Subject: Guide robot for exhibition halls

Hello,

We run visitor services for museums and trade fairs. We need a wheeled guide robot that greets people, answers questions and leads them from stand to stand. It has a touch screen for a face, a head that follows the speaker, and two arms that point the way and carry nothing. We expect to take 1,500 a year.

It works among families. Please keep it under 1.1 m tall, 420 mm across the base with its arms down, and 27 kg. The middle of the screen should be 0.8 to 1.0 m up, and the screen at least 9 inches. The head should turn 40 degrees each way, and an arm should rise to level.

It finds its own way indoors at 0.6 m/s, climbs 1 in 12 ramps and holds still on them. Some halls have open stairs, and it must stop before them. It should run for six hours at 60 W average from a 24 V battery, then drive itself to a charging point. Our vans get down to -20 °C in winter.

Children will touch everything. Assume a 40 N pull at the end of an arm and a 70 N twist at the edge of the head, without damage. No joint of the head or arms may squeeze a hand with more than 100 N. It must stand on a 10 degree tilt with its wheels blocked. Anyone must be able to stop it, and staff must then be able to push it aside, even when it is switched off.

Our staff should be able to change the battery without lifting or dismantling the robot.

Kind regards,
Visitor Services

# The design

**1. What the brief asks in newtons**

I plan for 24 kg, or 235 N, with the centre of mass about 280 mm up and 10 mm behind the axle. A 1 in 12 ramp takes 235 × 0.083 = 19.5 N. A 70 N twist at the head's edge, up to 160 mm from the turn axis, is 11 N m. A 40 N pull at the arm's tip, 275 mm from the shoulder, is 11 N m. Both are more than a small servo should take, so the hand loads shape the joints.

**2. Six points on the floor**

The base is round, 372 mm across, with the drive wheels on its middle line, so it turns on the spot. Two drive wheels and one caster would be simpler. But three contacts on a 165 mm circle, about all that a 420 mm base allows, leave only 83 mm from the centre to a tipping edge. Four casters with the wheels between them leave 114 mm to the rear, 104 of it behind the centre of mass, even with the casters swivelled inward.

**3. Keeping the tyres down**

Wheels fixed between four casters lose grip in any dip. Separate swing arms would follow the floor, but add little against roll. So both gearmotors hang in one 4 mm steel cradle, hinged 100 mm ahead of the axle and 32 mm up.
- Each spring gives 0.32 N/mm × 19 mm = 6 N. With 5.4 kg of drive, the tyres bear (53 × 100 + 12 × 168) / 100 = 73 N together. The casters keep about 160 N.
- The low hinge changes the tyres' load by only 32/100 of their pull.
- The ramp needs 19.5 × 0.07 / 2 = 0.7 N m a wheel. The gearmotor is rated at 4.5 N m, and its brake holds 0.06 × 30 = 1.8 N m.
- 100 rpm on 140 mm wheels is 0.73 m/s.

**4. Seeing stairs and feet**

A lidar looks out through a slot round the front half. Two range sensors on the slot's ceiling see the floor from about 240 to 620 mm ahead of the front casters. With some 42 N of grip, at a friction of 0.7, it stops from the motors' full speed in 0.73² / (2 × 1.75) = 0.15 m. That would leave 0.12 s for sensing if an edge is noticed only at the near end of that view, so the controller caps the speed at 0.6 m/s, and near mapped stairs at 0.4. Four cliff sensors guard slow moves, and it backs at 0.1 m/s. A switching edge round the front bars forward drive on contact.

**5. A metal column inside thin shells**

Shells that carried the head would need thick walls and exact seams. Instead, two closed 20 × 40 mm aluminium rails, 453 mm long, stand on a steel deck and carry a shoulder bridge. The ABS shells round it, 2.7 to 3 mm thick, carry only one another and light things such as speakers, buttons and small sensors. The torso splits into front and back, so that the back can close round neck and arm hubs last.

**6. Shoulders that give way**

An arm straight on a servo would put 11 N m into a drive that peaks at 4.5. So each arm has its own 15 mm hollow shaft in two 6902 bearings, driven through a 2:1 gear pair.
- A level arm needs at most 0.5 kg × 9.81 × 0.15 m = 0.7 N m. The joint is rated at 1.5.
- A wave spring clamps the gear wheel: 60 N/mm × 3.5 mm = 210 N, and 2 × 0.3 × 210 × 0.0158 m = 2.0 N m before it slips. When its 0.8 mm of travel is used up, this falls to 1.5.
- An encoder behind the clutch still knows the arm's angle. Beyond the range, a steel finger made for 12 N m meets a stop.

**7. Head turn and nod**

The turn uses a 25 mm hollow spindle in two 6805 bearings. Its servo has a 3 N m clutch, so the joint slips at 6 N m, above the 5 N m that the drive can give. A tooth then sees 6 / 0.030 = 200 N. A harder twist runs the head to its stop, also made for 12 N m.

The nod servo is 58 mm long and the neck is 54 mm wide, so it rides in the head and walks its pinion round a fixed gear. The head's 1.4 kg, some 35 mm off the axis, ask 0.5 N m. The clutch lets go at 1.5, as 2 would allow too hard a squeeze over the shoulders. Hoods and walls cover the gears.

**8. A glass face in a plastic frame**

A 10.1 inch display is bonded to 2 mm toughened glass. Cooling 40 K moves ABS and glass about 80 × 10⁻⁶ × 40 × 141 = 0.45 mm apart at each end. A thin film of adhesive would tear, so the silicone lies in a channel 0.8 mm deep, where that shift stretches it by about 15%.

**9. Power, stopping and cables**

The 24 V, 20 Ah pack lies low at the back. With 15 Ah, 360 Wh would just do for six hours, but the robot shuts down with a tenth left to feed the brake release, which gives 5.4. The pack's 28 cells of 5 Ah stand in four rows of seven, 151 × 86 mm and 70 mm high. A case of 160 × 90 × 82 mm leaves them 2 mm walls and 8 mm for the protection board. The cells weigh 28 × 0.07 = 2.0 kg of the pack's 2.6. The stop button cuts relay and MOSFET by separate contacts and drops the brakes. A hold-to-run button, fed from before the main switch, opens the brakes for pushing and feeds no motor. Cables climb the column. Those for the head pass through the spindle's 18 mm bore and twist there. The arm lights' leads pass through the shoulder shafts. Neither joint turns endlessly, so no slip rings are needed.

**10. Making 1,500 a year**

- Shells: moulded ABS, drafted, with gates in seams or under a neighbour. The arms are opal polycarbonate, which is tough and lets their light through.
- Slot ceiling and chest window: flat, so cut from sheet without a mould.
- Chassis, deck, cradle, yoke, brackets: laser cut and bent. Bearing and bush seats are reamed after bending.
- Shafts, spindle, housings, hubs, posts: turned.
- Gears: one moulded PA6-GF30 wheel and one hobbed steel pinion serve all four servo joints.
- Rails: extruded, sawn, and tapped in one jig that sets the torso's height.
- Bought: gearmotors, servos, bearings, casters, battery, sensors, computers, display and glass.

**11. Assembly and service**

1. Hang the drive unit in the chassis; add wheels, casters, sensors, posts and springs.
2. Set the deck with its rails and lidar on the posts.
3. Fit the ring from below, and lower shell and bell from above, before anything wider blocks them.
4. Slide power tray and battery in from the back; close the hatch.
5. Add boards, shoulder bridge and neck unit.
6. Fit chest, arms, neck sleeve and torso back.
7. Build the nod joint on the bench, screw it on, then add face and head back.

To change the battery, undo four hatch screws and two on the stop behind the pack, slide it out and unplug it.

**12. Check against the brief**

- Height: met, 1,002 mm at the highest point of the nod.
- Base: met, under 380 mm over edge and dock contacts.
- Mass: met on estimate, 24 kg; the loom is not weighed, and must share the 3 kg left with the feet that I ask for below.
- Screen: met, 10.1 inches, its middle 913 mm up.
- Head and arm travel: met, 45 degrees each way and 90 forward.
- Speed: met, 0.6 m/s as capped; the motors could give 0.73.
- Finding its way, greeting, answering: the hardware is fitted; the software isn't in the model and must be proven.
- Ramp: met by calculation if the tyres find a friction of 0.3; to be tested.
- Stairs: to be tested, as the time for sensing is short at worst. The cap of 0.4 m/s near mapped stairs leaves 0.14 / 0.4 = 0.35 s even at a friction of 0.3. Missed for unmapped stairs on such a floor if the edge is noticed only 0.24 m ahead: 0.6 m/s leaves (0.24 − 0.216) / 0.6 = 0.04 s, so the sensors must be made to notice it sooner; a lower cap would miss the speed asked.
- Six hours at 60 W: met by calculation, 24 × 20 × 0.9 / 60 = 7.2 hours, and still six when age has taken a sixth.
- Self-charging: contacts and receivers are fitted; docking to be tested.
- Cold: met by calculation for the glass; the rest to be tested.
- Pull and twist: met by calculation for the joints, 11 N m each against stops made for 12; the shoulder shaft's flats see 6 × 11,000 / (4 × 10.2²) = 159 MPa, about half their yield. The arm's shell is to be tested. Missed for the robot as a whole if nobody steadies it: 70 N on one side of the head, or 40 N backward on a level arm, tips it first, perhaps onto a child. A base at the full 420 mm would hold neither. The robot needs feet whose tipping edges lie 70 × 0.9 / 235 + 0.28 / 12 = 0.29 m from the centre of mass, as feet that clear a 1 in 12 ramp let it lean that much before they touch. Children pull at it on the move too, so I must ask the buyer whether they may stay out past 420 mm.
- Squeeze: not shown yet; to be tested. At 1.5 N m the nod clutch allows 66 N under the head, 23 mm from the nod axis, and the head's own 0.5 N m can add a third, which makes 88 N. A clutch of 2 N m would make it 110 N. I must still work out shorter levers, the clutch's tolerance, and the gaps at turn and shoulders; over 100 N, the clutch must be weaker.
- 10 degree tilt: met by calculation; the centre of mass shifts 49 mm of the 104 to the rear.
- Stopping: met, by a button 690 mm up at the back.
- Battery change: met, with six screws.
- Pushing aside: the brakes open even when it is switched off, but the gearboxes' drag must be measured. A push at the release button tips it forward at 235 × 0.105 / 0.64 = 39 N; if rolling takes more, the gearboxes must change. With a wholly flat pack, the charger must be plugged in to release the brakes.
- Cost: not costed.

Weak spots, all still open:
- A backward push of 235 × 0.085 / 0.9 = 22 N at 0.9 m tips it: the front casters can lift from about 17 N on the screen, and the sprung wheels then let it lean 4 degrees, which takes 19 of the 104 mm. A base at the full 420 mm would gain only some 6 N.
- Sills over about 3 mm need a run. I must ask the buyer how high theirs are; higher ones need larger casters.
- The 4 mm switching edge does not cushion a hit at speed. So the controller uses lidar and ultrasonic sensors to slow the robot to 0.1 m/s before it touches anyone. At a friction of 0.3, the tyres' 20 N of grip then stop it in 24 × 0.1² / (2 × 20) = 0.006 m, more than the edge can give, so the edge must be thicker or the speed lower, and the push on a foot must be tested.
- Without power the head may sink to its stop, with 0.5 / 0.023 = 22 N on a hand at that lever; the squeeze test must include this.

The model that follows doesn't have the feet against tipping. Once the buyer has answered, I must work out their shape, their hold on the chassis and how nobody trips over them. I won't release the robot until tipping, stairs, squeeze and contact speed are settled.

design.py (build123d, millimetres) builds the pieces and their assembly, and ends with product, the parts list, where each made piece names the folder of its shop programs. Its other words: bodies: what moves as one, the first standing still; joins: how the copies of a body hold; joints: a tree, each at 0 in the pose drawn; stops: copies that meet at the end of a range; couples: gears, screws, belts and cables; rolls: how it runs on the floor; springs: their two ends; cables: drawn only; order: each copy with the way it comes from, and how far; show: about six seconds of the product at work; along: threaded on before the wire is fixed; yearly: how many are made in a year; spec: the ratings, loads, sizes and flows of such a product; drives: what moves each axis; tools: tool points with their payload. Part 1 of 4:

FILE: design.py
"""Wheeled guide robot: screen head that turns and nods, two lit paddle arms, sprung two-wheel drive."""

import math
from functools import cache

from build123d import *


# ---------------------------------------------------------------- skin
# Rows of a skin: height, half width, depth to the front, depth to the back, fullness (2 is an ellipse).
BODY = [(62, 186, 186, 186, 2), (96, 185, 185, 185, 2), (134, 181, 181, 181, 2), (172, 174, 174, 174, 2),
        (214, 163, 163, 163, 2), (248, 151, 151, 151, 2), (286, 133, 133, 133, 2), (324, 115, 115, 115, 2),
        (362, 101, 101, 101, 2), (400, 94, 94, 94, 2), (435, 92.5, 92.5, 92.5, 2), (480, 96, 94, 91, 2.1),
        (530, 102, 98, 90, 2.2), (580, 108, 101, 91, 2.3), (630, 115, 101, 91, 2.3), (680, 121, 95, 88, 2.3),
        (715, 124, 86, 81, 2.3), (738, 123.5, 77, 73, 2.3), (752, 119, 69, 66, 2.3), (764, 109, 60, 58, 2.3),
        (778, 83, 48, 47, 2.2), (785, 53, 39, 39, 2.1), (793, 29, 29, 29, 2), (803, 15, 15, 15, 2)]
ARM = [(-275, 3, 5, 5, 2), (-273, 7, 11, 11, 2), (-267, 12, 19, 19, 2), (-255, 18, 29, 29, 2), (-225, 25, 41, 41, 2),
       (-195, 26.5, 45, 45, 2), (-120, 23, 43, 43, 2), (-45, 17, 38, 38, 2.1), (0, 14, 35, 35, 2.2),
       (18, 12.5, 30, 30, 2.2), (29, 9.5, 20, 20, 2.2), (34, 5.5, 10, 10, 2.1), (35, 3, 5, 5, 2)]  # heights from the shoulder
HEAD = [(33, 143.4, 91.4, 91.4, 3.25), (42, 142.9, 91.1, 91.1, 3.25), (58, 138, 89.5, 89.5, 3.1), (76, 129, 86, 86, 2.9), (95, 114, 78, 78, 2.8),
        (115, 88, 61, 61, 2.6), (126, 56, 38, 38, 2.4), (130, 24, 16, 16, 2.2)]  # along the depth behind the face
FACE_W, FACE_H, FACE_N, FACE_T, FACE_RIM = 285, 181, 3.25, 2, 1.2  # the glass lies in a rim of the frame
GLASS_GAP = 0.6  # lets the frame shrink in the cold; the glass is bedded in silicone
BED_W, BED_T, BED_DAM = 6, 0.8, 1  # the silicone's channel inside the rim, and the dam that keeps it from the display's corners
WALL, BASE_WALL, ARM_WALL, SEAM, DRAFT = 2.7, 3, 2.4, 0.3, 1
LAP = WALL + 0.2  # how deep a lapped edge lies under its neighbour

# Edges of the front panels (x, z), from the middle outward, and the points that their cut faces lean to.
BIB_EDGE = [(0, 588), (28, 591.5), (52, 604), (68, 623), (84, 659), (94, 695), (103, 732), (109, 764), (115, 815)]
COLLAR_EDGE = [(0, 716), (20, 720.5), (35, 733), (45, 752), (51, 785), (54, 815)]
SHIELD_EDGE = [(0, 416), (21, 418.5), (40, 426), (60, 447), (76, 483), (90, 545), (105, 620), (115, 672), (127, 715), (140, 815)]
BAND_EDGE = [(0, 346), (23, 348), (44, 354), (70, 373), (86, 399), (96, 424), (130, 500), (200, 730)]
BIB_APEX, COLLAR_APEX, SHIELD_APEX, BAND_APEX = (0, 2500, 680), (0, -1400, 760), (0, 90, 500), (0, 90, 365)
LEDGE_W, LEDGE_TOP = 8, 655  # the band's ledge under the torso front
SEAM_POSTS, SEAM_POST_END, SEAM_POST_L = [(-70, 762), (70, 762)], 2.5, 14  # x, z: two posts of the front enter the back, and are screwed to it
SEAM_PLAY, TAB_REACH = 0.2, 3  # of the tabs and lips that keep a seam flush
BACK_TABS, FRONT_TABS = (733, 772, 789), (748, 781)  # heights at which each half of the torso reaches behind the other

RING_LOW, RING_TOP, RING_OPEN_R, RING_LIP = 18, 66, 176, 3
HATCH_W, HATCH_TOP, HATCH_Y, HATCH_LEAN, HATCH_GAP = 250, 205, 90, 3, 0.8  # opening at the back for battery and power board
SPRUE_AT = (-85, 55)  # on the lower shell
SLOT_LOW, SLOT_TOP, SLOT_BACK, SLOT_LIP_R = 184, 214, -6, 12
WAIST_Z, WAIST_TILT = 420, 1.5  # seam behind the waist
WINDOW_Z, WINDOW_W, WINDOW_H, WINDOW_T, WINDOW_Y, WINDOW_TILT = 545, 26, 80, 2, -98, 3
LENSES = [(-9, 12), (10, 12), (28, 8)]  # height from the window's middle, diameter
NECK_D, NECK_HOLE, SLEEVE_DRAFT = 54, 57.5, 0.7
NOTCH_W, NOTCH_START, NOTCH_END = 70, 22, -42  # the slot in the head in which the neck swings: from a depth under the chin to a height at the back
HOOD_R, HOOD_ANGLES, HOOD_SCREWS = 43, (-44, 18), (-27, 1)  # one hood fills that slot behind the neck, one before it; angles up from the level
CHIN_Y, CHIN_DEPTH, CHIN_SIDE, GUARD_T, GUARD_R = -59.5, 33.5, 42, 1.4, 33  # walls that close the slot round the hoods and the nod gear

# ---------------------------------------------------------------- axes
WHEEL_D, WHEEL_W, TRACK = 140, 30, 280
AXLE_Z = WHEEL_D / 2
SHOULDER_Z, ARM_X, ARM_BACK, ARM_FORWARD = 700, 145, 30, 90
TURN_RANGE = 45
NOD_Z, NOD_POSE, NOD_RANGE = 850, 18, 15  # the face leans back by NOD_POSE
NOD_Y, NOD_DEPTH = -42, 74  # the nod axis from the middle of the face
OVERRUN, NOD_OVERRUN = 5, 2  # stops lie this far beyond a range

# ---------------------------------------------------------------- fasteners and sheet
CLEAR, COARSE = {3: 3.4, 4: 4.5, 5: 5.5, 6: 6.6}, {4: 4.8}  # ISO 273 medium; coarse for holes far apart in a moulding
CLINCH_HOLE, STANDOFF_HOLE = 5.4, {3: 4.2, 4: 7.1}  # self-clinching M4 nut; standoffs
PITCH = {3: 0.5, 4: 0.7, 5: 0.8, 6: 1}
PILOT_D, BOSS_D, WELL_WALL, FLOOR_T = 2.35, 6, 2, 2.5  # bosses and wells for ST2.9 screws
PC_PILOT_D, PC_BOSS_D = 2.6, 5.8  # the arms' polycarbonate takes a wider pilot than ABS
THICK_T, PLATE_T, SHEET_T, EAR_T = 4, 3, 2, 3  # EAR_T: the mounting ears of bought units

# ---------------------------------------------------------------- chassis
CHASSIS_R, LEDGE_Z, TROUGH_Z, TROUGH_W = 178, 70, 32, 100  # heights of the upper faces
UNDER_Z = LEDGE_Z - THICK_T
NOTCH_X, NOTCH_Y, NOSE_SLOT = 112, 77, (10, 114)  # room for a wheel; width and reach of the slot for the cradle's arm
CASTER_BASE, CASTER_PLATE, CASTER_PITCH, CASTER_D, CASTER_W, CASTER_TRAIL = (118, 254), 42, 33, 40, 17, 13  # as far out as they swivel inside the ring
FRONT_POST, POST_X, POST_Y, POST_D, POST_TAP, POST_CROSS = (100, -72), 113, 106, 14, 16, 28  # POST_CROSS: the cross holes from the ends
DECK_Z, DECK_R, DECK_BACK = 175, 165, 152
LIP_W, LIP_LOW, LIP_SCREW = 100, 157.5, (35, 163)  # the deck's lip at the back, which holds power tray and battery stop; x and z of its screws
POST_L = DECK_Z - PLATE_T - LEDGE_Z
RING_WELLS = [(s * x, y) for s in (-1, 1) for x, y in ((106, -133), (143, 92))]
SHELL_WELLS = [(-130, 30), (130, 30), (-88, 108), (88, 108)]
CEILING_R, CEILING_BOSS_R, CEILING_ANGLES = 158.5, 151, (-120, -60, -10, 50, 130, 190)
BELL_SCREWS = [(-71, 24), (71, 24), (-20, 69), (20, 69)]
SONAR_ANGLES, SONAR_R, SONAR_Z, SONAR_HOLE = (140, 180, 220, 14, -14), 168, 53, 16  # angles from the front
BUMPER_SWEEP, BUMPER_Z, BUMPER_T, BUMPER_LEAD = 160, (20, 42), 4, (7, 36, 4)  # switching edge round the ring's front; angle, height and hole of its lead
CLIFF_SPOTS, SENSOR_PITCH = [(-55, 170), (0, 170), (55, 170), (180, 149)], 28  # angle and radius: before each tyre, and between the casters
FLOOR_ANGLES, FLOOR_R, FLOOR_PITCH, FLOOR_DIP = (-20, 20), 124, 18, 32  # on the slot's ceiling; they see the floor from 240 to 620 before the casters
FLOOR_WINDOW = (22, 18, 18)  # width, length, and how far it lies before its sensor
GROMMET_Y, GROMMET_Z, GROMMET_HOLE = -80, 49, 14  # one in the front ledge, one in the trough's rear wall
CONTACT_ANGLES, CONTACT_Z, CONTACT_D, CONTACT_T, CONTACT_L = (168, 192), 52, 18, 2, 15
CONTACT_NUT_T, TERMINAL_T, TERMINAL_L, WAVE_T = 4.7, 0.8, 14, 0.5
RECEIVER_ANGLES, RECEIVER_Z, RECEIVER_L = (157.5, 202.5), 55, 12  # for the dock's infrared beam
BATTERY_L, BATTERY_W, BATTERY_H, BATTERY_Y, PAD_T = 160, 90, 82, 105, 2
STRAP_H = PAD_T + BATTERY_H + 1  # the battery slides in under the strap, on a mat
STOP_LOW, STOP_PAD = 130, (90, 20, 6)  # the plate behind the battery, and its foam
STRAP_W, STRAP_FOOT, STRAP_SCREW_X, STRAP_PITCH, STRAP_TAB = 44, 102, 94, 26, (40, 18)
DRIVER_L, DRIVER_W, DRIVER_H, DRIVER_Y, DRIVER_PITCH, DRIVER_FOOT = 116, 56, 30, -126, (128, 40), 2.5
LIDAR_Y, LIDAR_D, LIDAR_BASE, LIDAR_Z, LIDAR_PITCH = -125, 52, 56, 152, (38, 30)
MOUNT_W, MOUNT_IN, MOUNT_FOOT, MOUNT_PITCH = 44, 31, 55, (92, 24)
DECK_SLOT = (62, 58, 35)  # cable way: width, length, y

# ---------------------------------------------------------------- wheel drive
MOTOR_X, MOTOR_SQUARE, MOTOR_PCD, MOTOR_OFFSET, MOTOR_BOSS, MOTOR_SHAFT, KEY_W = 115, 80, 94, 15, 26, 10, 3
HUB_X, HUB_L, HUB_D, HUB_FLANGE_D, HUB_FLANGE, HUB_PCD, HUB_WASHER_T = 121, 26, 22, 50, (8, 16), 38, 3
MOTOR_Z, MOTOR_L, CRADLE_TOP, CRADLE_NOSE, CRADLE_NOTCH = AXLE_Z + MOTOR_OFFSET, 112, 137, 11, (50, 30)  # the notch is a cable way
PIVOT_Y, PIVOT_Z = -100, 32  # low and far ahead, so that a tyre's load changes by only a third of its pull
PIVOT_D, PIVOT_L, PIVOT_THREAD, PIVOT_PLAY, BUSH_D, BUSH_FLANGE = 8, 6, 11, 0.2, 10, 1  # shoulder screw ISO 7379
PIVOT_X, PIVOT_W, PIVOT_FOOT, PIVOT_SCREW = MOTOR_X - BUSH_FLANGE - PIVOT_PLAY, 32, 31, (22, 9)  # PIVOT_SCREW: in from the bracket's face, and to each side
SWING_UP, SWING_DOWN = 3, 4.5  # 5.2 up and 7.8 down at the wheel; the foot of a 6 degree ramp takes 6.6
SEAT_X, SEAT_Y, SEAT_Z, SEAT_W, PEG_D, PEG_L = 100, 68, 96, 26, 17, 12
BUMP_X, BUMP_Y, BUMP_D, BUMP_L = 95, -20, 25, 30  # rubber buffer under the deck, over the cradle
DROOP_Y, DROOP_D, DROOP_T = -4.5, 16, 5  # rubber foot in the trough, under the gearhead
SPRING_D, SPRING_WIRE, SPRING_COILS, SPRING_FREE = 21, 1.4, 16, 95  # 6 N; with the drive's weight 37 N on each tyre, which leaves 160 N on the casters
SPRING_L = DECK_Z - PLATE_T - SEAT_Z

# ---------------------------------------------------------------- column
RAIL_X, RAIL_Y, RAIL_W, RAIL_H, RAIL_TOP = 45, 32, 20, 40, 628
RAIL_WALL, RAIL_CORE, RAIL_PORT, RAIL_PAD, RAIL_TAP = 2, 4.2, 10, 5.5, (16, 11)  # screw ports, the thick strip of each side, threads below and above
RAIL_L = RAIL_TOP - DECK_Z
RAIL_FRONT, RAIL_BACK = RAIL_Y - RAIL_H / 2, RAIL_Y + RAIL_H / 2
COLUMN_OPENING = (2 * RAIL_X + RAIL_W + 14, RAIL_H + 14)
RAIL_SCREWS = [(x, y) for x in (-RAIL_X, RAIL_X) for y in (RAIL_Y - RAIL_PORT, RAIL_Y + RAIL_PORT)]
CHEST_Y, CHEST_LEGS, CHEST_SCREW_Z, DEPTH_CAMERA_PITCH = -72, (490, 590), (505, 575), 60
FRONT_BOSSES, BAND_BOSSES = [(-67, 606), (67, 606), (-32, 450), (32, 450)], [(-32, 394), (32, 394)]
BIB_BOSSES = [(-30, 632, -85), (30, 632, -85), (-70, 712, -60), (70, 712, -60)]  # x, z, y of the end
TRAY_W, TRAY_LOW, TRAY_TOP, TRAY_SCREW_Z, TRAY_WINDOW = 106, 460, 622, (467, 612), (60, 36, 580)  # TRAY_WINDOW: width, height, z
COMPUTER_Z, COMPUTER_PITCH, MOTION_Z, MOTION_SIZE, MOTION_PITCH = 509, (46, 44), 577, (96, 58), (86, 48)
POWER_Y, POWER_SIZE, POWER_PITCH, POWER_LIFT, BOARD_T, BOARD_LIFT = 106, (156, 80), (144, 68), 5, 1.6, 6
POWER_OPENING = (136, 56, 108)  # lets the power board's heat up into the bell: width, length, y
KEEPER_X, KEEPER_Y, KEEPER_D = 58, 73, 5  # the power tray's front edge slides under two shoulder screws
# Sockets on the boards, from each board's middle
POWER_SOCKETS = {"battery": (19, -27), "wheel driver": (-19, -26), "dock": (0, -25), "torque off": (-52, -32.5), "main switch": (58, -25), "charge jack": (-1.5, -12.5),
                 "stop button": (-56, -5), "signals": (-17, -6), "servos": (-26, 26), "5 V": (17.3, 26), "computer": (59.5, 26), "head": (59.5, 18), "brake release": (70, -19)}
MOTION_SOCKETS = {"right shoulder": (-21, 22), "head turn": (-6.5, 22), "head nod": (8, 22), "left shoulder": (22.5, 22), "servos": (-39, 8), "5 V": (-41, -10), "signals": (42, -2),
                  "computer": (0, -23), "wheel driver": (-31, -23), "front sensors": (-18, -23), "floor sensors": (15, -23), "rear sensors": (30, -23)}
MOTION_BACK_SOCKETS = {"right light": (-20, 14), "left light": (20, 14), "fan": (22, -8)}  # plugged through the tray's window once the chest is closed
LIGHT_SOCKET, SOCKET_DEPTH, CABLE_BEND = (55, 0), 4, 3.5  # CABLE_BEND: a cable's bend radius in diameters
STOP_Z, STOP_Y, STOP_HOLE = 690, 79, 22.3  # 22 mm panel hole
SWITCH_X, JACK_X, SERVICE_Z, SERVICE_Y, SWITCH_HOLE, JACK_HOLE = -15, 19, 442, 86, 19.2, 8.2
RELEASE_Z = 640  # the brake release, under the thumb of a hand that pushes the robot
SPEAKER_X, SPEAKER_Z, SPEAKER_Y, SPEAKER_PITCH = 25, 556, 75, 74
FAN_Z, FAN_Y, FAN_PITCH = 488, 77, 40
GUIDE_Z = (450, 540, 630)

# ---------------------------------------------------------------- servo joints
MODULE, PINION_TEETH, WHEEL_TEETH, GEAR_W, BACKLASH = 1.25, 24, 48, 8, 0.13
CENTRES = MODULE * (PINION_TEETH + WHEEL_TEETH) / 2
GEAR_BORE, GEAR_PCD, GEAR_WEB, GEAR_RIM_D = 28, 41, 3, 51
HORN_D, HORN_H, HORN_PCD, HORN_PILOT, SERVO_PILOT = 22, 7, 16, 8, 25
SERVO_L, SERVO_W, SERVO_H = 58, 34, 44
SERVO_HOLES = [(x, y) for x in (12, -35) for y in (-12.5, 12.5)]
BRIDGE_X, BRIDGE_Y, BRIDGE_TOP, BRIDGE_TIES = 88, (-46, 50), 726, [(-36, 714), (36, 714)]
NECK_PLATE_Z = 728
BEARING_W, LIP_T, SPIGOT_H, SHIM_T, FINGER_W, KEY_FLAT = 7, 1, 2.5, 0.5, 8, 2
FIT, GRIP, PILOT_PLAY = 0.03, 0.04, 0.15  # what a slip fit takes off the shaft; interference of a press fit; round a pilot in a laser-cut hole
# shaft, bore, bearing outside, its inner ring, housing outside, length, screw circle, spigot, lip, circlip groove and thickness, tail, angles of an encoder's screws
SHOULDER = dict(d=15, bore=8, od=28, ring=19.2, outside=50, length=24, pcd=42, spigot=31, lip=25, groove=14.3, clip=1, tail=15, encoder=(90, 270), swing=(-ARM_FORWARD, ARM_BACK))  # 6902
NECK = dict(d=25, bore=18, od=37, ring=28.8, outside=55, length=34, pcd=47, spigot=38, lip=34, groove=23.9, clip=1.2, tail=8, encoder=(), swing=(-TURN_RANGE, TURN_RANGE))  # 6805
COLLAR_D, FRICTION_T, NUT_T, CLUTCH_FLAT, CLUTCH_TRAVEL = 35, 1.5, 5, 6, 0.8  # CLUTCH_TRAVEL: for tolerances and wear
WAVE_D, WAVE_BORE, WAVE_FREE, WAVE_H = 25, 16, 6.5, 3  # the clutch's spring, 60 N/mm: 210 N slips at 2 N m, and at 1.54 N m when the travel is used up
ARM_SEAT_D, ARM_SEAT, ARM_FLAT, SET_SCREW_Z = 13, (22, 44), 5.5, 26.5  # two flats key the arm's hub
ENCODER_D, ENCODER_LIFT = 36, 2.5
CLUTCH_Z = HORN_H + GEAR_WEB + FRICTION_T  # the pressure plate's inner face
ARM_COLLAR_D, ARM_COLLAR_X = 56, (125, 128.5)  # covers the gap in the torso
ARM_HUB_D, ARM_HUB_NECK, ARM_HUB_X, ARM_PCD, ARM_PILOT, ARM_HOLE = 44, 28, 135, 24, 16, 47
ARM_ROW = [(20, -42), (25, -105)]  # y, z from the shoulder: a row of screws on each side
ARM_SCREWS = [(s * y, z) for y, z in ARM_ROW for s in (-1, 1)] + [(0, -258)]
ARM_FLOOR, ARM_PLATE_D, ARM_PLATE_BORE = 3.5, 43, 12  # a plate clamps the arm's whole floor to the hub
ARM_RIB_T, ARM_RIBS = 1.3, [[(7, 0), (7, -108)], [(15, 0), *ARM_ROW]]  # the ribs of one side, which lead a pull on the arm to that floor
ARM_LIP_T, ARM_LIP_H, ARM_REBATE = 1.1, 2, (1, 0.7)  # the lapped seam; the rebate's depth at its mouth and at its floor
LIGHT_SIZE, LIGHT_Z, LIGHT_PITCH, LIGHT_X = (126, 20), -175, 84, -5
YOKE_Z, YOKE_X, YOKE_R, YOKE_PCD, FLANGE_D, FLANGE_T, SLEEVE_L, SLEEVE_LIP = 820, 30, 26, 40, 50, 8, 44, 2
NOD_CHEEK_X, NOD_BEARING_D, NOD_BEARING_W, NOD_FLANGE = 42, 16, 5, 1.1  # F688
NOD_SEAT_D = NOD_BEARING_D + 0.02  # the outer rings are bonded in with anaerobic retaining compound and activator, and cured before the shells go on
PIN_D, NOD_SPIGOT, NOD_PLAY, NOD_FLOAT = 8, 10, 0.15, 1.5  # the gear's side locates the head; the other bearing floats on the pin
CLIP_GROOVE_D, CLIP_GROOVE_W, PIN_END = 6, 0.75, 2  # DIN 6799
DRIVER_HOLE = 6.5  # lets a screwdriver through
NOD_STOP_R, NOD_STOP_D, NOD_STOP_L, PRONG_R, PRONG_ANGLE = 32, 10, 16, 38, 42  # a pin in the head between two prongs of the yoke

# ---------------------------------------------------------------- head
HEAD_SEAM, PLATE_DEPTH, MAIN_DEPTH, BRACKET_DEPTH, COVER_DEPTH = 36, 12, 19, 36, 42
DISPLAY_W, DISPLAY_H, DISPLAY_T = 229, 134, 3.5  # outline of a narrow-border 10.1 inch 16:9 panel, with its touch sensor
DISPLAY_GAP = 1.5  # wider than the glass's, so that the frame never bears on the panel
FRAME_BOSSES = [(x, y) for x in (-125, 125) for y in (-24, 24)]
HEAD_WELLS = [(x, y) for x in (-102, 102) for y in (-32, 32)]
BRACKET_POSTS = [(x, y) for x in (-20, 20) for y in (-10, 70)]
BRACKET_ROOT, BRACKET_WINDOW = (-18, 56), (56, 52, 24)  # where the cheeks stand; the way for cables and screwdriver: width, height, y
MAIN_PITCH, MAIN_Y = (92, 62), 30
CAMERA_Y, CAMERA_PITCH, MIC_PITCH, MIC_SCREWS, MIC_DEPTH, MIC_PORT = 78, 26, 20, 90, 22, 2
MIC_SIZE, MIC_TOP, MIC_LAND, GASKET_T, GASKET_HOLE = (112, 12), 84.4, 87.2, 4, 4  # the gasket lies between the array's top and a flat land in the frame
ANTENNA_X, ANTENNA_Y = 60, -77.5


# ================================================================ helpers
DOWN, UP, FRONT, BACK, SIDES = (0, 0, -1), (0, 0, 1), (0, -1, 0), (0, 1, 0), (1, -1)


def facing(point, way, x=None):
    return Location(Plane(point, x_dir=x, z_dir=way))


def cone(at, way, d, length, draft=DRAFT):
    """A pin of diameter d at its start, which widens by the draft along its way."""
    plane = Plane(origin=at, z_dir=way)
    if not draft:
        return Solid.make_cylinder(d / 2, length, plane)
    return Solid.make_cone(d / 2, d / 2 + length * math.tan(math.radians(draft)), length, plane)


def pilot(at, way, depth, d=PILOT_D):
    """The cored hole for an ST2.9 screw."""
    return cone(at, way, d, depth, -0.5)


def block(x0, x1, y0, y1, z0, z1):
    return Solid.make_box(abs(x1 - x0), abs(y1 - y0), abs(z1 - z0), Plane((min(x0, x1), min(y0, y1), min(z0, z1))))


def rib(plane, length, thickness, height, draft=0.7):
    """A rib that is thinnest on the plane and thickens along its normal."""
    grow = 2 * height * math.tan(math.radians(draft))
    return Solid.make_loft([Wire.make_rect(length, thickness, plane), Wire.make_rect(length + grow, thickness + grow, plane.offset(height))], True)


def grid(dx, dy, x=0, y=0):
    return [(x + i * dx / 2, y + j * dy / 2) for i in (-1, 1) for j in (-1, 1)]


def polar(radius, angles=(45, 135, 225, 315)):
    return [(radius * math.cos(math.radians(a)), radius * math.sin(math.radians(a))) for a in angles]


def smooth(rows, step):
    """Rows at even steps, on curves that pass through the given ones without overshoot."""
    runs = [math.hypot(b[0] - a[0], b[1] - a[1], (b[2] - a[2]) / 2) for a, b in zip(rows, rows[1:])]
    rates = [[(v - u) / h for u, v in zip(a, b)] for a, b, h in zip(rows, rows[1:], runs)]
    slopes = [rates[0], *([2 * p * q / (p + q) if p * q > 0 else 0 for p, q in zip(a, b)] for a, b in zip(rates, rates[1:])), rates[-1]]
    out, count = [], round(sum(runs) / step)
    for i in range(count + 1):
        s, k = i * sum(runs) / count, 0
        while k < len(runs) - 1 and s > runs[k]:
            s, k = s - runs[k], k + 1
        t, h = s / runs[k], runs[k]
        out.append([(1 + 2 * t) * (1 - t) ** 2 * a + t * (1 - t) ** 2 * h * p + t * t * (3 - 2 * t) * b + t * t * (t - 1) * h * q
                    for a, b, p, q in zip(rows[k], rows[k + 1], slopes[k], slopes[k + 1])])
    return out


def inset(rows, depth):
    """The rows of the skin that lies this deep under the given one."""
    out = []
    for k, row in enumerate(rows):
        a, b = rows[max(k - 1, 0)], rows[min(k + 1, len(rows) - 1)]
        slopes = [(b[i] - a[i]) / (b[0] - a[0]) for i in (1, 2, 3)]
        steepest = max(slopes, key=abs)
        rise = depth * steepest / math.hypot(1, steepest)
        out.append([row[0] + rise, *(r + s * rise - depth * math.hypot(1, s) for r, s in zip(row[1:4], slopes)), row[4]])
    return [row for row in out if min(row[1:4]) > 1]


def outline(row, start=0, sweep=360):
    """One section of a skin: all round, or an arc of it closed by its chord."""
    z, width, front, back, n = row
    whole = sweep == 360
    count = 32 if whole else 16
    depth = back if whole or math.sin(math.radians(start + sweep / 2)) > 0 else front
    points = []
    for k in range(count + (not whole)):
        c, s = polar(1, [start + sweep * k / count])[0]
        reach = (abs(c) ** n + abs(s) ** n) ** (-1 / n)
        points.append(Vector(width * c * reach, depth * s * reach, z))
    curve = Edge.make_spline(points, periodic=whole, parameters=list(range(count + 1)))
    return Wire([curve] if whole else [curve, Edge.make_line(points[-1], points[0])])


def body_at(z):
    rows = smooth(BODY, 3)
    a, b = next((a, b) for a, b in zip(rows, rows[1:]) if b[0] >= z or b is rows[-1])
    return [u + (v - u) * min((z - a[0]) / (b[0] - a[0]), 1) for u, v in zip(a, b)]


def skin_y(x, z, side=-1):
    """Where the front (-1) or the back (1) of the torso lies."""
    _, width, front, back, n = body_at(z)
    return side * (front if side < 0 else back) * max(1 - abs(x / width) ** n, 0) ** (1 / n)


@cache
def torso_skin(side, depth=0):
    """The front (-1) or back (1) half of the torso, which runs a little past the seam."""
    rows = [row for row in inset(smooth(BODY, 13), depth) if row[0] > (322 if side < 0 else 395)]
    return Solid.make_loft([outline(row, 90 * side - 105, 210) for row in rows])


@cache
def base_skin(low, top, depth=0):
    """The round base between two heights."""
    points = [(row[1], row[0]) for row in inset(smooth(BODY, 13), depth) if low - 16 < row[0] < top + 16]
    with BuildPart() as skin:
        with BuildSketch(Plane.XZ):
            with BuildLine():
                Spline(points)
                Polyline(points[-1], (0, points[-1][1]), (0, points[0][1]), points[0])
            make_face()
        revolve(axis=Axis.Z)
    return skin.part


@cache
def arm_skin(side, depth=0):
    """The inner (-1) or outer (1) half of an arm."""
    return Solid.make_loft([outline(row, 90 - 90 * side - 110, 220) for row in inset(smooth(ARM, 7), depth)])


@cache
def head_skin(depth=0):
    return Solid.make_loft([outline(row) for row in inset(smooth(HEAD, 9), depth)])


def face_outline(z, grow):
    return outline((z, FACE_W / 2 + grow, FACE_H / 2 + grow, FACE_H / 2 + grow, FACE_N))


def panel(edge, apex, grow=0, back=12):
    """All that lies inside a U-shaped edge on the torso's front; its flanks lean to the apex."""
    apex = Vector(apex)
    half = [apex + (Vector(x, skin_y(x, z), z) - apex) * (apex.Y / (apex.Y - skin_y(x, z))) for x, z in edge]
    points = [Vector(-p.X, 0, p.Z) for p in half[:0:-1]] + [Vector(p.X, 0, p.Z) for p in half]
    ways = [(points[min(k + 1, len(points) - 1)] - points[max(k - 1, 0)]).normalized() for k in range(len(points))]
    points = [p + Vector(w.Z, 0, -w.X) * grow for p, w in zip(points, ways)]
    wires = []
    for y in (back, -125):
        spots = [apex + (p - apex) * (1 - y / apex.Y) for p in points]
        wires.append(Wire([Edge.make_spline(spots), Edge.make_line(spots[-1], spots[0])]))
    return Solid.make_loft(wires, True)


def above_waist(lift):
    return Pos(0, 0, WAIST_Z + lift) * Rot(-WAIST_TILT, 0, 0) * block(-200, 200, -200, 200, 0, 450)


def joint_holes():
    """Openings for the neck and the arm hubs, half in the front and half in the back."""
    return [cone((0, 0, 765), (0, 0, 1), NECK_HOLE, 60, 0), *(cone((s * 100, 0, SHOULDER_Z), (s, 0, 0), ARM_HOLE, 40, 0) for s in (-1, 1))]


def moulding(outside, inside):
    """A shell is what the cavity (outside) and the core (inside) both leave."""
    with BuildPart() as shell:
        add(outside)
        add(inside, mode=Mode.INTERSECT)
    return shell.part


def folded(points, t):
    """The section of a sheet whose middle runs through the points; square bends, inner radius t."""
    points = [Vector(p) for p in points]
    lefts = [Vector(-w.Y, w.X) * (t / 2) for w in ((b - a).normalized() for a, b in zip(points, points[1:]))]
    steps = [lefts[0], *(a + b for a, b in zip(lefts, lefts[1:])), lefts[-1]]
    face = Face(Wire.make_polygon([p + s for p, s in zip(points, steps)] + [p - s for p, s in zip(points, steps)][::-1]))
    for point, step, a, b in zip(points[1:], steps[1:], lefts, lefts[1:]):
        inward = step if a.cross(b).Z > 0 else -step
        for corner, radius in ((point + inward, t), (point - inward, 2 * t)):
            face = face.fillet_2d(radius, [face.vertices().sort_by_distance(corner)[0]])
    return face


def turned(profile):
    """A round piece from its half section, given as (diameter, z)."""
    with BuildPart() as part:
        with BuildSketch(Plane.XZ):
            Polygon(*[(d / 2, z) for d, z in profile], align=None)
        revolve(axis=Axis.Z)
    return part.part


def tube(outside, bore, z0, z1):
    return turned([(bore, z0), (outside, z0), (outside, z1), (bore, z1)])


def taps(size, points, way, depth):
    """Tapped holes as (mouth, way in, size, depth)."""
    return [(Vector(p), Vector(way), size, depth) for p in points]


def bores(holes):
    return [cone(at, way, size, depth, 0) for at, way, size, depth in holes]


def blind(holes):
    """Blind tapped holes with the tap drill's hole and point under the thread."""
    out = []
    for at, way, size, depth in holes:
        core, floor = size - PITCH[size], depth + 3 * PITCH[size]
        out.append(Plane(at, z_dir=way) * turned([(0, 0), (size, 0), (size, depth), (core, depth), (core, floor), (0, floor + 0.3 * core)]))
    return out


def level(points, z):
    return [(x, y, z) for x, y in points]


# ================================================================ base shells
RING_R, RING_LEAN = BODY[0][1], 1.5


def ring_bowl(depth, top):
    """The ring's rounded bowl, this deep under its skin."""
    lean = math.tan(math.radians(RING_LEAN))
    with BuildPart() as bowl:
        with BuildSketch(Plane.XZ) as section:
            Polygon((0, RING_LOW + depth), (RING_R - depth - (RING_TOP - RING_LOW - depth) * lean, RING_LOW + depth),
                    (RING_R - depth + (top - RING_TOP) * lean, top), (0, top), align=None)
            fillet(section.vertices().group_by(Axis.Y)[0].sort_by(Axis.X)[-1], 16 - depth)
        revolve(axis=Axis.Z)
    return bowl.part


@cache
def ring_outside():
    with BuildPart() as part:
        add(ring_bowl(0, RING_TOP + 10))
        add([cone((x, y, UNDER_Z - FLOOR_T), (0, 0, -1), 9.5, 60) for x, y in RING_WELLS], mode=Mode.SUBTRACT)
    return part.part


@cache
def ring_inside():
    with BuildPart() as part:
        add(block(-200, 200, -200, 200, 0, RING_TOP))
        add(cone((0, 0, RING_TOP), (0, 0, 1), 2 * RING_R - 4, RING_LIP, -1))  # lip that centres the lower shell
        add(ring_bowl(BASE_WALL, RING_TOP + 12), mode=Mode.SUBTRACT)
        with BuildSketch(Plane.XY.offset(RING_LOW - 1)) as opening:
            Circle(RING_OPEN_R)
            with Locations(RING_WELLS):
                Circle(10, mode=Mode.SUBTRACT)
            fillet([v for v in opening.vertices() if abs(v.Y) > 40], 4)
        extrude(amount=BASE_WALL + 5, taper=-DRAFT, mode=Mode.SUBTRACT)
        add([cone((x, y, UNDER_Z), (0, 0, -1), 9.5 + 2 * WELL_WALL, UNDER_Z - RING_LOW - 1) for x, y in RING_WELLS])
        add([cone((x, y, UNDER_Z), (0, 0, -1), COARSE[4], 6, 0) for x, y in RING_WELLS], mode=Mode.SUBTRACT)
    return part.part


def on_ring(angle, z):
    """A place on the ring's wall, with z pointing out of it."""
    return Rot(0, 0, angle) * Pos(0, -RING_R, RING_TOP) * Rot(90 + RING_LEAN, 0, 0) * Pos(0, z - RING_TOP, 0)


def ring_holes():
    """Place and diameter of the holes for ultrasonic sensors, dock contacts, dock receivers and the bumper's lead."""
    rows = ((SONAR_ANGLES, SONAR_Z, SONAR_HOLE), (CONTACT_ANGLES, CONTACT_Z, CLEAR[5]), (RECEIVER_ANGLES, RECEIVER_Z, JACK_HOLE), (BUMPER_LEAD[:1], *BUMPER_LEAD[1:]))
    return [(on_ring(angle, z), d) for angles, z, d in rows for angle in angles]


def make_bottom_ring():
    with BuildPart() as part:
        add(moulding(ring_outside(), ring_inside()))
        add([place * cone((0, 0, 1), (0, 0, -1), d, 8, 0) for place, d in ring_holes()], mode=Mode.SUBTRACT)
    return part.part


def slot_cut(depth):
    """The lidar slot round the front half, with its rounded lower lip."""
    lip = body_at(SLOT_TOP)[1]
    with BuildPart() as cut:
        with BuildSketch(Plane.XZ):
            with BuildLine():
                arc = CenterArc((lip, SLOT_LOW - SLOT_LIP_R), SLOT_LIP_R - depth, 90, -75)
                Polyline(arc @ 1, (200, (arc @ 1).Y), (200, 240), (0, 240), (0, SLOT_LOW - depth), arc @ 0)
            make_face()
        revolve(axis=Axis.Z)
        add(Pos(0, SLOT_BACK + depth, SLOT_LOW) * Rot(-2, 0, 0) * block(-220, 220, 0, 250, -50, 80), mode=Mode.SUBTRACT)
    return cut.part


def hatch_zone(grow):
    """All that lies in the opening at the back, which widens outward and downward."""
    half, low = HATCH_W / 2 + grow, RING_TOP - 20
    with BuildPart() as zone:
        with BuildSketch(Plane.XZ.offset(-HATCH_Y)) as opening:
            Polygon((-half - 9, low), (half + 9, low), (half, HATCH_TOP + grow), (-half, HATCH_TOP + grow), align=None)
            fillet(opening.vertices().group_by(Axis.Y)[-1], 12 + grow)
        extrude(amount=-110, taper=-HATCH_LEAN)
    return zone.part


def lip_rebate():
    return cone((0, 0, RING_TOP), (0, 0, 1), 2 * RING_R - 2, RING_LIP + SEAM, -1)


@cache
def lower_outside():
    with BuildPart() as part:
        add(base_skin(RING_TOP, SLOT_TOP))
        split(bisect_by=Plane.XY.offset(SLOT_TOP), keep=Keep.BOTTOM)
        add(slot_cut(0), mode=Mode.SUBTRACT)
        add([cone((x, y, DECK_Z + FLOOR_T), (0, 0, 1), 9.5, 50) for x, y in SHELL_WELLS], mode=Mode.SUBTRACT)
        add([pilot((x, y, SLOT_TOP + 1), (0, 0, -1), 11) for x, y in BELL_SCREWS], mode=Mode.SUBTRACT)
    return part.part


@cache
def lower_inside():
    under = SLOT_TOP - BASE_WALL
    with BuildPart() as room:
        add(base_skin(RING_TOP, SLOT_TOP, BASE_WALL))
        split(bisect_by=Plane.XY.offset(under), keep=Keep.BOTTOM)
        add(slot_cut(BASE_WALL), mode=Mode.SUBTRACT)
    with BuildPart() as part:
        add(block(-200, 200, -200, 200, RING_TOP + SEAM, 230))
        add(room.part, mode=Mode.SUBTRACT)
        add([lip_rebate(), hatch_zone(HATCH_GAP)], mode=Mode.SUBTRACT)
        add([cone((x, y, DECK_Z), (0, 0, 1), 9.5 + 2 * WELL_WALL, under - DECK_Z + 1) for x, y in SHELL_WELLS])
        add([cone((x, y, SLOT_TOP - 12), (0, 0, 1), BOSS_D, 10) for x, y in BELL_SCREWS])
        add([cone((x, y, DECK_Z), (0, 0, 1), CLEAR[3], 6, 0) for x, y in SHELL_WELLS], mode=Mode.SUBTRACT)
        add(cone((0, LIDAR_Y, SLOT_LOW - 8), (0, 0, 1), LIDAR_D + 3, 12, -1), mode=Mode.SUBTRACT)
        with BuildSketch(Plane.XY.offset(under - 0.5)):
            with Locations((0, RAIL_Y)):
                RectangleRounded(*COLUMN_OPENING, 4)
            with Locations((0, POWER_OPENING[2])):
                RectangleRounded(*POWER_OPENING[:2], 8)
            with Locations([p for p in polar(CEILING_BOSS_R, CEILING_ANGLES) if p[1] > 0]):
                Circle(4)  # room for the heads of the ceiling's screws
        extrude(amount=6, mode=Mode.SUBTRACT)
    return part.part


def make_lower_shell():
    return moulding(lower_outside(), lower_inside())


HATCH_WELLS = grid(2 * POST_X, POST_L - 2 * POST_CROSS, 0, LEDGE_Z + POST_L / 2)  # x, z
HATCH_SEAT = POST_Y + POST_D / 2 + FLOOR_T


@cache
def hatch_outside():
    with BuildPart() as part:
        add(base_skin(RING_TOP, SLOT_TOP + 40))
        add([cone((x, HATCH_SEAT, z), BACK, 9.5, 50) for x, z in HATCH_WELLS], mode=Mode.SUBTRACT)
    return part.part


@cache
def hatch_inside():
    with BuildPart() as part:
        add(hatch_zone(0) & block(-200, 200, 0, 200, RING_TOP + SEAM, 230))
        add([base_skin(RING_TOP, SLOT_TOP, BASE_WALL), lip_rebate()], mode=Mode.SUBTRACT)
        add([cone((x, HATCH_SEAT - FLOOR_T - 1, z), BACK, 9.5 + 2 * WELL_WALL, 50) for x, z in HATCH_WELLS])
        add([cone((s * POST_X, POST_Y, LEDGE_Z), UP, POST_D, POST_L, 0) for s in SIDES], mode=Mode.SUBTRACT)  # saddles on the rear posts
        add([cone((x, POST_Y, z), BACK, CLEAR[4], 12, 0) for x, z in HATCH_WELLS], mode=Mode.SUBTRACT)
    return part.part


def make_battery_hatch():
    """The lower shell's rear quarter."""
    return moulding(hatch_outside(), hatch_inside())


@cache
def bell_outside():
    with BuildPart() as part:
        add(base_skin(SLOT_TOP, WAIST_Z))
        add(above_waist(0), mode=Mode.SUBTRACT)
        add(panel(BAND_EDGE, BAND_APEX, 0, back=0), mode=Mode.SUBTRACT)
    return part.part


@cache
def bell_inside():
    seat = SLOT_TOP + PLATE_T
    with BuildPart() as part:
        add(block(-200, 200, -200, 200, SLOT_TOP + SEAM, WAIST_Z + 4))
        add(base_skin(SLOT_TOP, WAIST_Z, BASE_WALL), mode=Mode.SUBTRACT)
        for angle in CEILING_ANGLES:
            at = Rot(0, 0, angle) * Pos(CEILING_BOSS_R, 0, seat)
            add(at * cone((0, 0, 0), (0, 0, 1), BOSS_D, 34, 0.7))
            add(at * rib(Plane((7, 0, 1)), 10, 1.6, 24))
            add(at * pilot((0, 0, 0), (0, 0, 1), 16), mode=Mode.SUBTRACT)
    return part.part


def make_bell():
    return moulding(bell_outside(), bell_inside())


FLOOR_SENSORS = [Rot(0, 0, a) * Pos(0, -FLOOR_R, 0) for a in FLOOR_ANGLES]
FLOOR_HOLES = [tuple((p * Pos(s * FLOOR_PITCH / 2, 0, 0)).position)[:2] for p in FLOOR_SENSORS for s in SIDES]


def make_slot_ceiling():
    with BuildPart() as part:
        with BuildSketch():
            Circle(CEILING_R)
            with Locations((0, RAIL_Y)):
                RectangleRounded(*COLUMN_OPENING, 4, mode=Mode.SUBTRACT)
            with Locations((0, POWER_OPENING[2])):
                RectangleRounded(*POWER_OPENING[:2], 8, mode=Mode.SUBTRACT)
            with Locations([p * Pos(0, -FLOOR_WINDOW[2], 0) for p in FLOOR_SENSORS]):
                RectangleRounded(*FLOOR_WINDOW[:2], 3, mode=Mode.SUBTRACT)
            with Locations(polar(CEILING_BOSS_R, CEILING_ANGLES) + BELL_SCREWS + FLOOR_HOLES):
                Circle(CLEAR[3] / 2, mode=Mode.SUBTRACT)
            with Locations(SPRUE_AT):
                Circle(5, mode=Mode.SUBTRACT)
        extrude(amount=PLATE_T)
    return part.part


# ================================================================ torso shells
WINDOW = Plane(origin=(0, WINDOW_Y, WINDOW_Z), x_dir=(1, 0, 0), z_dir=(0, -1, 0)).rotated((WINDOW_TILT, 0, 0))
FRONT_HALF, BACK_HALF = (-220, 220, -140, -SEAM / 2, 300, 830), (-220, 220, SEAM / 2, 140, 300, 830)


@cache
def bib_zone(grow):
    return panel(BIB_EDGE, BIB_APEX, grow) - panel(COLLAR_EDGE + [(55, 840)], COLLAR_APEX, -grow, back=16)


def shell_boss(x, z, end, side=-1):
    """A boss that reaches from a torso shell to y = end, and its cored hole."""
    length = abs(skin_y(x, z, side) - end)
    return cone((x, end, z), (0, side, 0), BOSS_D, length + 3, 0.7), pilot((x, end, z), (0, side, 0), min(length - WALL - 0.6, 16))


def seam_tabs(z, side, wall):
    """Ribs in the front (-1) or back (1) of the shoulders, whose noses reach behind the other half's wall."""
    tabs, nose = [], 4.4
    for s in SIDES:
        skin, inward = Vector(s * body_at(z)[1], 0, z), Vector(-2 * s, 0, body_at(z + 1)[1] - body_at(z - 1)[1]).normalized()
        reach = wall + SEAM_PLAY + nose
        tabs += [rib(Plane(skin + inward * (reach / 2 + 0.5) + (0, side * SEAM / 2, 0), inward, (0, side, 0)), reach, 1.4, 30, 0.6),
                 rib(Plane(skin + inward * (reach - nose / 2) - (0, side * TAB_REACH, 0), inward, (0, side, 0)), nose, 1.2, TAB_REACH + 1)]
    return tabs


def window_prism(grow, behind, ahead):
    with BuildPart() as prism:
        with BuildSketch(WINDOW.offset(-behind)):
            SlotOverall(WINDOW_H + 2 * grow, WINDOW_W + 2 * grow, rotation=90)
        extrude(amount=behind + ahead, taper=-4)
    return prism.part


@cache
def front_outside():
    with BuildPart() as part:
        add(torso_skin(-1))
        add(bib_zone(SEAM) - torso_skin(-1, LAP), mode=Mode.SUBTRACT)  # recess for the bib
        add([cone((x, y, z), (0, -1, 0), BOSS_D + 0.8, 25) for x, z, y in BIB_BOSSES], mode=Mode.SUBTRACT)
        add([cone((x, SEAM_POST_END - SEAM_POST_L, z), FRONT, BOSS_D, 50) for x, z in SEAM_POSTS], mode=Mode.SUBTRACT)  # cores the posts, under the bib
        add(window_prism(0.2, WINDOW_T, 6), mode=Mode.SUBTRACT)
    return part.part

@cache
def front_inside():
    bosses = [shell_boss(x, z, CHEST_Y) for x, z in FRONT_BOSSES]
    with BuildPart() as part:
        add(block(*FRONT_HALF))
        add(torso_skin(-1, WALL), mode=Mode.SUBTRACT)
        add((bib_zone(WALL) & block(*FRONT_HALF)) - torso_skin(-1, LAP + FLOOR_T))  # floor of the recess
        add(panel(SHIELD_EDGE, SHIELD_APEX), mode=Mode.INTERSECT)
        add(window_prism(WELL_WALL, WINDOW_T + 2, 6))
        add(window_prism(-3.5, 8, 6), mode=Mode.SUBTRACT)
        add([cone((x, y + FLOOR_T, z), (0, -1, 0), BOSS_D + 0.8 + 2 * WELL_WALL, 28) for x, z, y in BIB_BOSSES])
        add([boss for boss, hole in bosses])
        for x, z in SEAM_POSTS:
            add([cone((x, SEAM_POST_END, z), FRONT, BOSS_D, SEAM_POST_L), cone((x, SEAM_POST_END - SEAM_POST_L + FLOOR_T, z), FRONT, BOSS_D + 2 * WELL_WALL, 50)])
            add(pilot((x, SEAM_POST_END, z), FRONT, SEAM_POST_L - FLOOR_T), mode=Mode.SUBTRACT)
        add([tab for z in FRONT_TABS for tab in seam_tabs(z, -1, WALL)])
        add([hole for boss, hole in bosses], mode=Mode.SUBTRACT)
        add([cone((x, y + FLOOR_T, z), (0, -1, 0), CLEAR[3], 5, 0) for x, z, y in BIB_BOSSES], mode=Mode.SUBTRACT)
        add(joint_holes(), mode=Mode.SUBTRACT)
    return part.part


def make_torso_front():
    return moulding(front_outside(), front_inside())


@cache
def bib_inside():
    bosses = [shell_boss(x, z, y) for x, z, y in BIB_BOSSES]
    with BuildPart() as part:
        add(bib_zone(0) & block(*FRONT_HALF))
        add(torso_skin(-1, WALL), mode=Mode.SUBTRACT)
        add([boss for boss, hole in bosses])
        add([hole for boss, hole in bosses], mode=Mode.SUBTRACT)
    return part.part


def make_bib():
    return moulding(torso_skin(-1), bib_inside())


@cache
def band_outside():
    with BuildPart() as part:
        add(torso_skin(-1))
        add(panel(SHIELD_EDGE, SHIELD_APEX, SEAM) - torso_skin(-1, LAP), mode=Mode.SUBTRACT)
        add(panel(SHIELD_EDGE, SHIELD_APEX, -LEDGE_W), mode=Mode.SUBTRACT)
    return part.part


@cache
def band_inside():
    bosses = [shell_boss(x, z, CHEST_Y) for x, z in BAND_BOSSES]
    ledge = panel(SHIELD_EDGE, SHIELD_APEX, WALL) & Pos(0, 0, LEDGE_TOP) * Rot(-3, 0, 0) * block(-220, 220, -140, 5, -400, 0)
    with BuildPart() as part:
        add(panel(BAND_EDGE, BAND_APEX, -SEAM))
        add(torso_skin(-1, WALL), mode=Mode.SUBTRACT)
        add(ledge - torso_skin(-1, LAP + FLOOR_T))
        add(block(*FRONT_HALF[:5], SHOULDER_Z - 2), mode=Mode.INTERSECT)
        add([boss for boss, hole in bosses])
        add([hole for boss, hole in bosses], mode=Mode.SUBTRACT)
        add(joint_holes()[1:], mode=Mode.SUBTRACT)
    return part.part


def make_band():
    return moulding(band_outside(), band_inside())


# Wells in the back: x, z, y of the floor's outer face, diameter, hole
CONTROL_WELLS = [(0, STOP_Z, STOP_Y, 44, STOP_HOLE), (0, RELEASE_Z, SERVICE_Y, 27, SWITCH_HOLE), (SWITCH_X, SERVICE_Z, SERVICE_Y, 27, SWITCH_HOLE), (JACK_X, SERVICE_Z, SERVICE_Y, 17, JACK_HOLE)]
BACK_WELLS = (CONTROL_WELLS + [(s * RAIL_X, z, RAIL_BACK + FLOOR_T, 9.5, CLEAR[4]) for s in (-1, 1) for z in TRAY_SCREW_Z]
              + [(x, z, SEAM_POST_END + FLOOR_T, 7.5, CLEAR[3]) for x, z in SEAM_POSTS])
SPEAKER_BOSSES = grid(2 * SPEAKER_X, SPEAKER_PITCH, 0, SPEAKER_Z)
FAN_BOSSES = grid(FAN_PITCH, FAN_PITCH, 0, FAN_Z)


@cache
def back_outside():
    with BuildPart() as part:
        add(torso_skin(1))
        add([cone((x, y, z), (0, 1, 0), d, 55) for x, z, y, d, hole in BACK_WELLS], mode=Mode.SUBTRACT)
    return part.part


@cache
def back_inside():
    bosses = [shell_boss(x, z, SPEAKER_Y, 1) for x, z in SPEAKER_BOSSES] + [shell_boss(x, z, FAN_Y, 1) for x, z in FAN_BOSSES]
    with BuildPart() as part:
        add(block(*BACK_HALF) & above_waist(SEAM))
        add(torso_skin(1, WALL), mode=Mode.SUBTRACT)
        add([cone((x, y - FLOOR_T, z), (0, 1, 0), d + 2 * WELL_WALL, 58) for x, z, y, d, hole in BACK_WELLS])
        for x, z in SEAM_POSTS:  # a socket for each post
            add(cone((x, SEAM_POST_END, z), FRONT, BOSS_D + 2 * WELL_WALL, SEAM_POST_END - SEAM / 2, -DRAFT))
            add(cone((x, SEAM_POST_END, z), FRONT, BOSS_D + SEAM_PLAY, SEAM_POST_END, 10), mode=Mode.SUBTRACT)
        for z, wall in zip(BACK_TABS, (WALL, LAP + FLOOR_T, WALL)):  # the middle one meets the floor of the bib's recess
            add(seam_tabs(z, 1, wall))
        add([boss for boss, hole in bosses])
        for z in GUIDE_Z:  # ribs that reach behind the band and keep the seam flush
            inner = body_at(z)[1] - WALL - 0.5
            for s in (-1, 1):
                add(rib(Plane(origin=(s * inner, SEAM / 2, z), x_dir=(1, 0, 0), z_dir=(0, 1, 0)), 10, 1.4, 36))
                add(rib(Plane(origin=(s * (inner - 2.6), -3, z), x_dir=(1, 0, 0), z_dir=(0, 1, 0)), 4.4, 1.2, 4))
        add([hole for boss, hole in bosses], mode=Mode.SUBTRACT)
        add([cone((x, y - FLOOR_T, z), (0, 1, 0), hole, 4, 0) for x, z, y, d, hole in BACK_WELLS], mode=Mode.SUBTRACT)
        with BuildSketch(Plane.XZ.offset(-78)):  # sound and air slots
            with Locations((-SPEAKER_X, SPEAKER_Z), (SPEAKER_X, SPEAKER_Z)):
                with GridLocations(0, 8, 1, 5):
                    SlotOverall(26, 3.4)
            with Locations((0, FAN_Z)):
                with GridLocations(0, 7, 1, 5):
                    SlotOverall(30, 3.8)
        extrude(amount=-16, taper=DRAFT, mode=Mode.SUBTRACT)
        add(joint_holes(), mode=Mode.SUBTRACT)
    return part.part


def make_torso_back():
    return moulding(back_outside(), back_inside())


def make_chest_window():
    with BuildPart() as part:
        with BuildSketch():
            SlotOverall(WINDOW_H, WINDOW_W, rotation=90)
            for height, d in LENSES:
                with Locations((0, height)):
                    Circle(d / 2, mode=Mode.SUBTRACT)
        extrude(amount=WINDOW_T)
    return part.part


# ================================================================ arms: x points away from the torso, the origin is on the shoulder axis
ARM_SEAT_X = ARM_HUB_X - ARM_X
ARM_SPLIT = -2  # where the bosses of the two halves meet
LIGHT_BOSSES = [(0, LIGHT_Z + s * LIGHT_PITCH / 2) for s in (-1, 1)]


def arm_x(y, z):
    """Half the arm's thickness."""
    _, width, depth, _, n = min(smooth(ARM, 1), key=lambda row: abs(row[0] - z))
    return width * (1 - abs(y / depth) ** n) ** (1 / n)


@cache
def arm_rim(count=144):
    """Points round the inside of the outer half's rim."""
    rim = arm_skin(1, ARM_WALL).intersect(Plane.YZ.offset(1)).face().outer_wire()
    return [rim @ (k / count) for k in range(count)]


def arm_seam(x, depth):
    """An outline this far inside that rim, in eight lengths."""
    points = arm_rim()
    ways = [(b - a).normalized() for a, b in zip(points[-1:] + points, points[1:] + points[:1])]
    inward = depth * math.copysign(1, points[0].cross(ways[0]).X)
    curve = Edge.make_spline([Vector(x, p.Y - w.Z * inward, p.Z + w.Y * inward) for p, w in zip(points, ways)], periodic=True)
    return Wire([curve.trim(k / 8, (k + 1) / 8) for k in range(8)])


def arm_lip():
    """Runs all round in a rebate of the outer half, to locate it and to keep the light in."""
    root, tip, deep = SEAM_PLAY - ARM_REBATE[0], SEAM_PLAY - ARM_REBATE[1], -12
    with BuildPart() as lip:
        add(Solid.make_loft([arm_seam(-SEAM / 2, root), arm_seam(ARM_LIP_H, tip)], True))
        add(Solid.make_loft([arm_seam(deep, -ARM_WALL / 2), arm_seam(-SEAM / 2, -ARM_WALL / 2)], True))
        add(Solid.make_loft([arm_seam(deep - 1, tip + ARM_LIP_T + 0.25), arm_seam(ARM_LIP_H + 1, tip + ARM_LIP_T)], True), mode=Mode.SUBTRACT)
    return lip.part


def arm_rib(start, end, side):
    """From the skin nearly up to the bosses' ends, between two points (y, z)."""
    a, b = (Vector(ARM_SPLIT - 0.5, side * y, z) for y, z in (start, end))
    return rib(Plane((a + b) / 2, b - a, (-1, 0, 0)), (b - a).length, ARM_RIB_T, 24, 0.6)


@cache
def arm_inner_outside():
    with BuildPart() as part:
        add(arm_skin(-1))
        add(cone((ARM_SEAT_X, 0, 0), (-1, 0, 0), ARM_HUB_D + 0.6, 10, 3), mode=Mode.SUBTRACT)
        add([cone((ARM_SPLIT - FLOOR_T, y, z), (-1, 0, 0), 6.6, 26) for y, z in ARM_SCREWS], mode=Mode.SUBTRACT)
    return part.part


@cache
def arm_inner_inside():
    with BuildPart() as part:
        add(block(-40, -SEAM / 2, -60, 60, -290, 50))
        add(arm_skin(-1, ARM_WALL), mode=Mode.SUBTRACT)
        add(arm_lip())
        add(cone((ARM_SPLIT, 0, 0), (-1, 0, 0), ARM_HUB_D + 6, 16))
        for s in SIDES:
            add([arm_rib(start, end, s) for way in ARM_RIBS for start, end in zip(way, way[1:])])
        add(cone((ARM_SEAT_X + ARM_FLOOR, 0, 0), (1, 0, 0), ARM_HUB_D, 7), mode=Mode.SUBTRACT)  # seat of the plate
        add([cone((ARM_SPLIT, y, z), (-1, 0, 0), 10, 28) for y, z in ARM_SCREWS])
        add([cone((LIGHT_X, y, z), (-1, 0, 0), PC_BOSS_D, 26, 0.7) for y, z in LIGHT_BOSSES])
        add([pilot((LIGHT_X, y, z), (-1, 0, 0), min(arm_x(y, z) + LIGHT_X - ARM_WALL - 0.3, 16), PC_PILOT_D) for y, z in LIGHT_BOSSES], mode=Mode.SUBTRACT)
        add([cone((ARM_SPLIT, y, z), (-1, 0, 0), CLEAR[3], 4, 0) for y, z in ARM_SCREWS], mode=Mode.SUBTRACT)
        add([cone((ARM_SEAT_X + ARM_FLOOR, y, z), (-1, 0, 0), CLEAR[3], 4, 0) for y, z in polar(ARM_PCD / 2)], mode=Mode.SUBTRACT)
        add(cone((ARM_SEAT_X + ARM_FLOOR, 0, 0), (-1, 0, 0), ARM_PILOT + 0.2, 4, 0), mode=Mode.SUBTRACT)
    return part.part


def make_arm_inner():
    return moulding(arm_inner_outside(), arm_inner_inside())


@cache
def arm_outer_inside():
    with BuildPart() as part:
        add(block(SEAM / 2, 40, -60, 60, -290, 50))
        add(arm_skin(1, ARM_WALL), mode=Mode.SUBTRACT)
        add(Solid.make_loft([arm_seam(0, -ARM_REBATE[0]), arm_seam(ARM_LIP_H + SEAM, -ARM_REBATE[1])], True), mode=Mode.SUBTRACT)
        add([cone((ARM_SPLIT, y, z), (1, 0, 0), PC_BOSS_D, 30, 0.7) for y, z in ARM_SCREWS])
        add([pilot((ARM_SPLIT, y, z), (1, 0, 0), min(arm_x(y, z) - ARM_SPLIT - ARM_WALL - 1.2, 16), PC_PILOT_D) for y, z in ARM_SCREWS], mode=Mode.SUBTRACT)
    return part.part


def make_arm_outer():
    return moulding(arm_skin(1), arm_outer_inside())


def make_arm_plate():
    """Spreads the grip of the hub's screws over the arm's whole floor."""
    with BuildPart() as part:
        with BuildSketch():
            Circle(ARM_PLATE_D / 2)
            Circle(ARM_PLATE_BORE / 2, mode=Mode.SUBTRACT)
            with Locations(polar(ARM_PCD / 2)):
                Circle(CLEAR[3] / 2, mode=Mode.SUBTRACT)
        extrude(amount=PLATE_T)
    return part.part


# ================================================================ head: origin in the middle of the face, y up, z into the head
FRAME_GROW = 0.8  # how much the frame widens from the face to the seam


DISPLAY_WELL = FACE_T + DISPLAY_T + 0.5


def glass_bed():
    """A channel all round the ledge gives the silicone its thickness; the dry ledge inside it holds the glass flush."""
    top, bottom = FACE_T, FACE_T + BED_T
    with BuildPart() as bed:
        add(Solid.make_loft([face_outline(top, -FACE_RIM), face_outline(bottom, -FACE_RIM - 0.3)], True))
        add(Solid.make_loft([face_outline(top, -FACE_RIM - BED_W), face_outline(bottom, 0.3 - FACE_RIM - BED_W)], True), mode=Mode.SUBTRACT)
        with BuildSketch(Plane.XY.offset(top)):
            edge = DISPLAY_GAP + BED_DAM
            RectangleRounded(DISPLAY_W + 2 * edge, DISPLAY_H + 2 * edge, edge)
        extrude(amount=BED_T, taper=-3 * DRAFT, mode=Mode.SUBTRACT)
    return bed.part
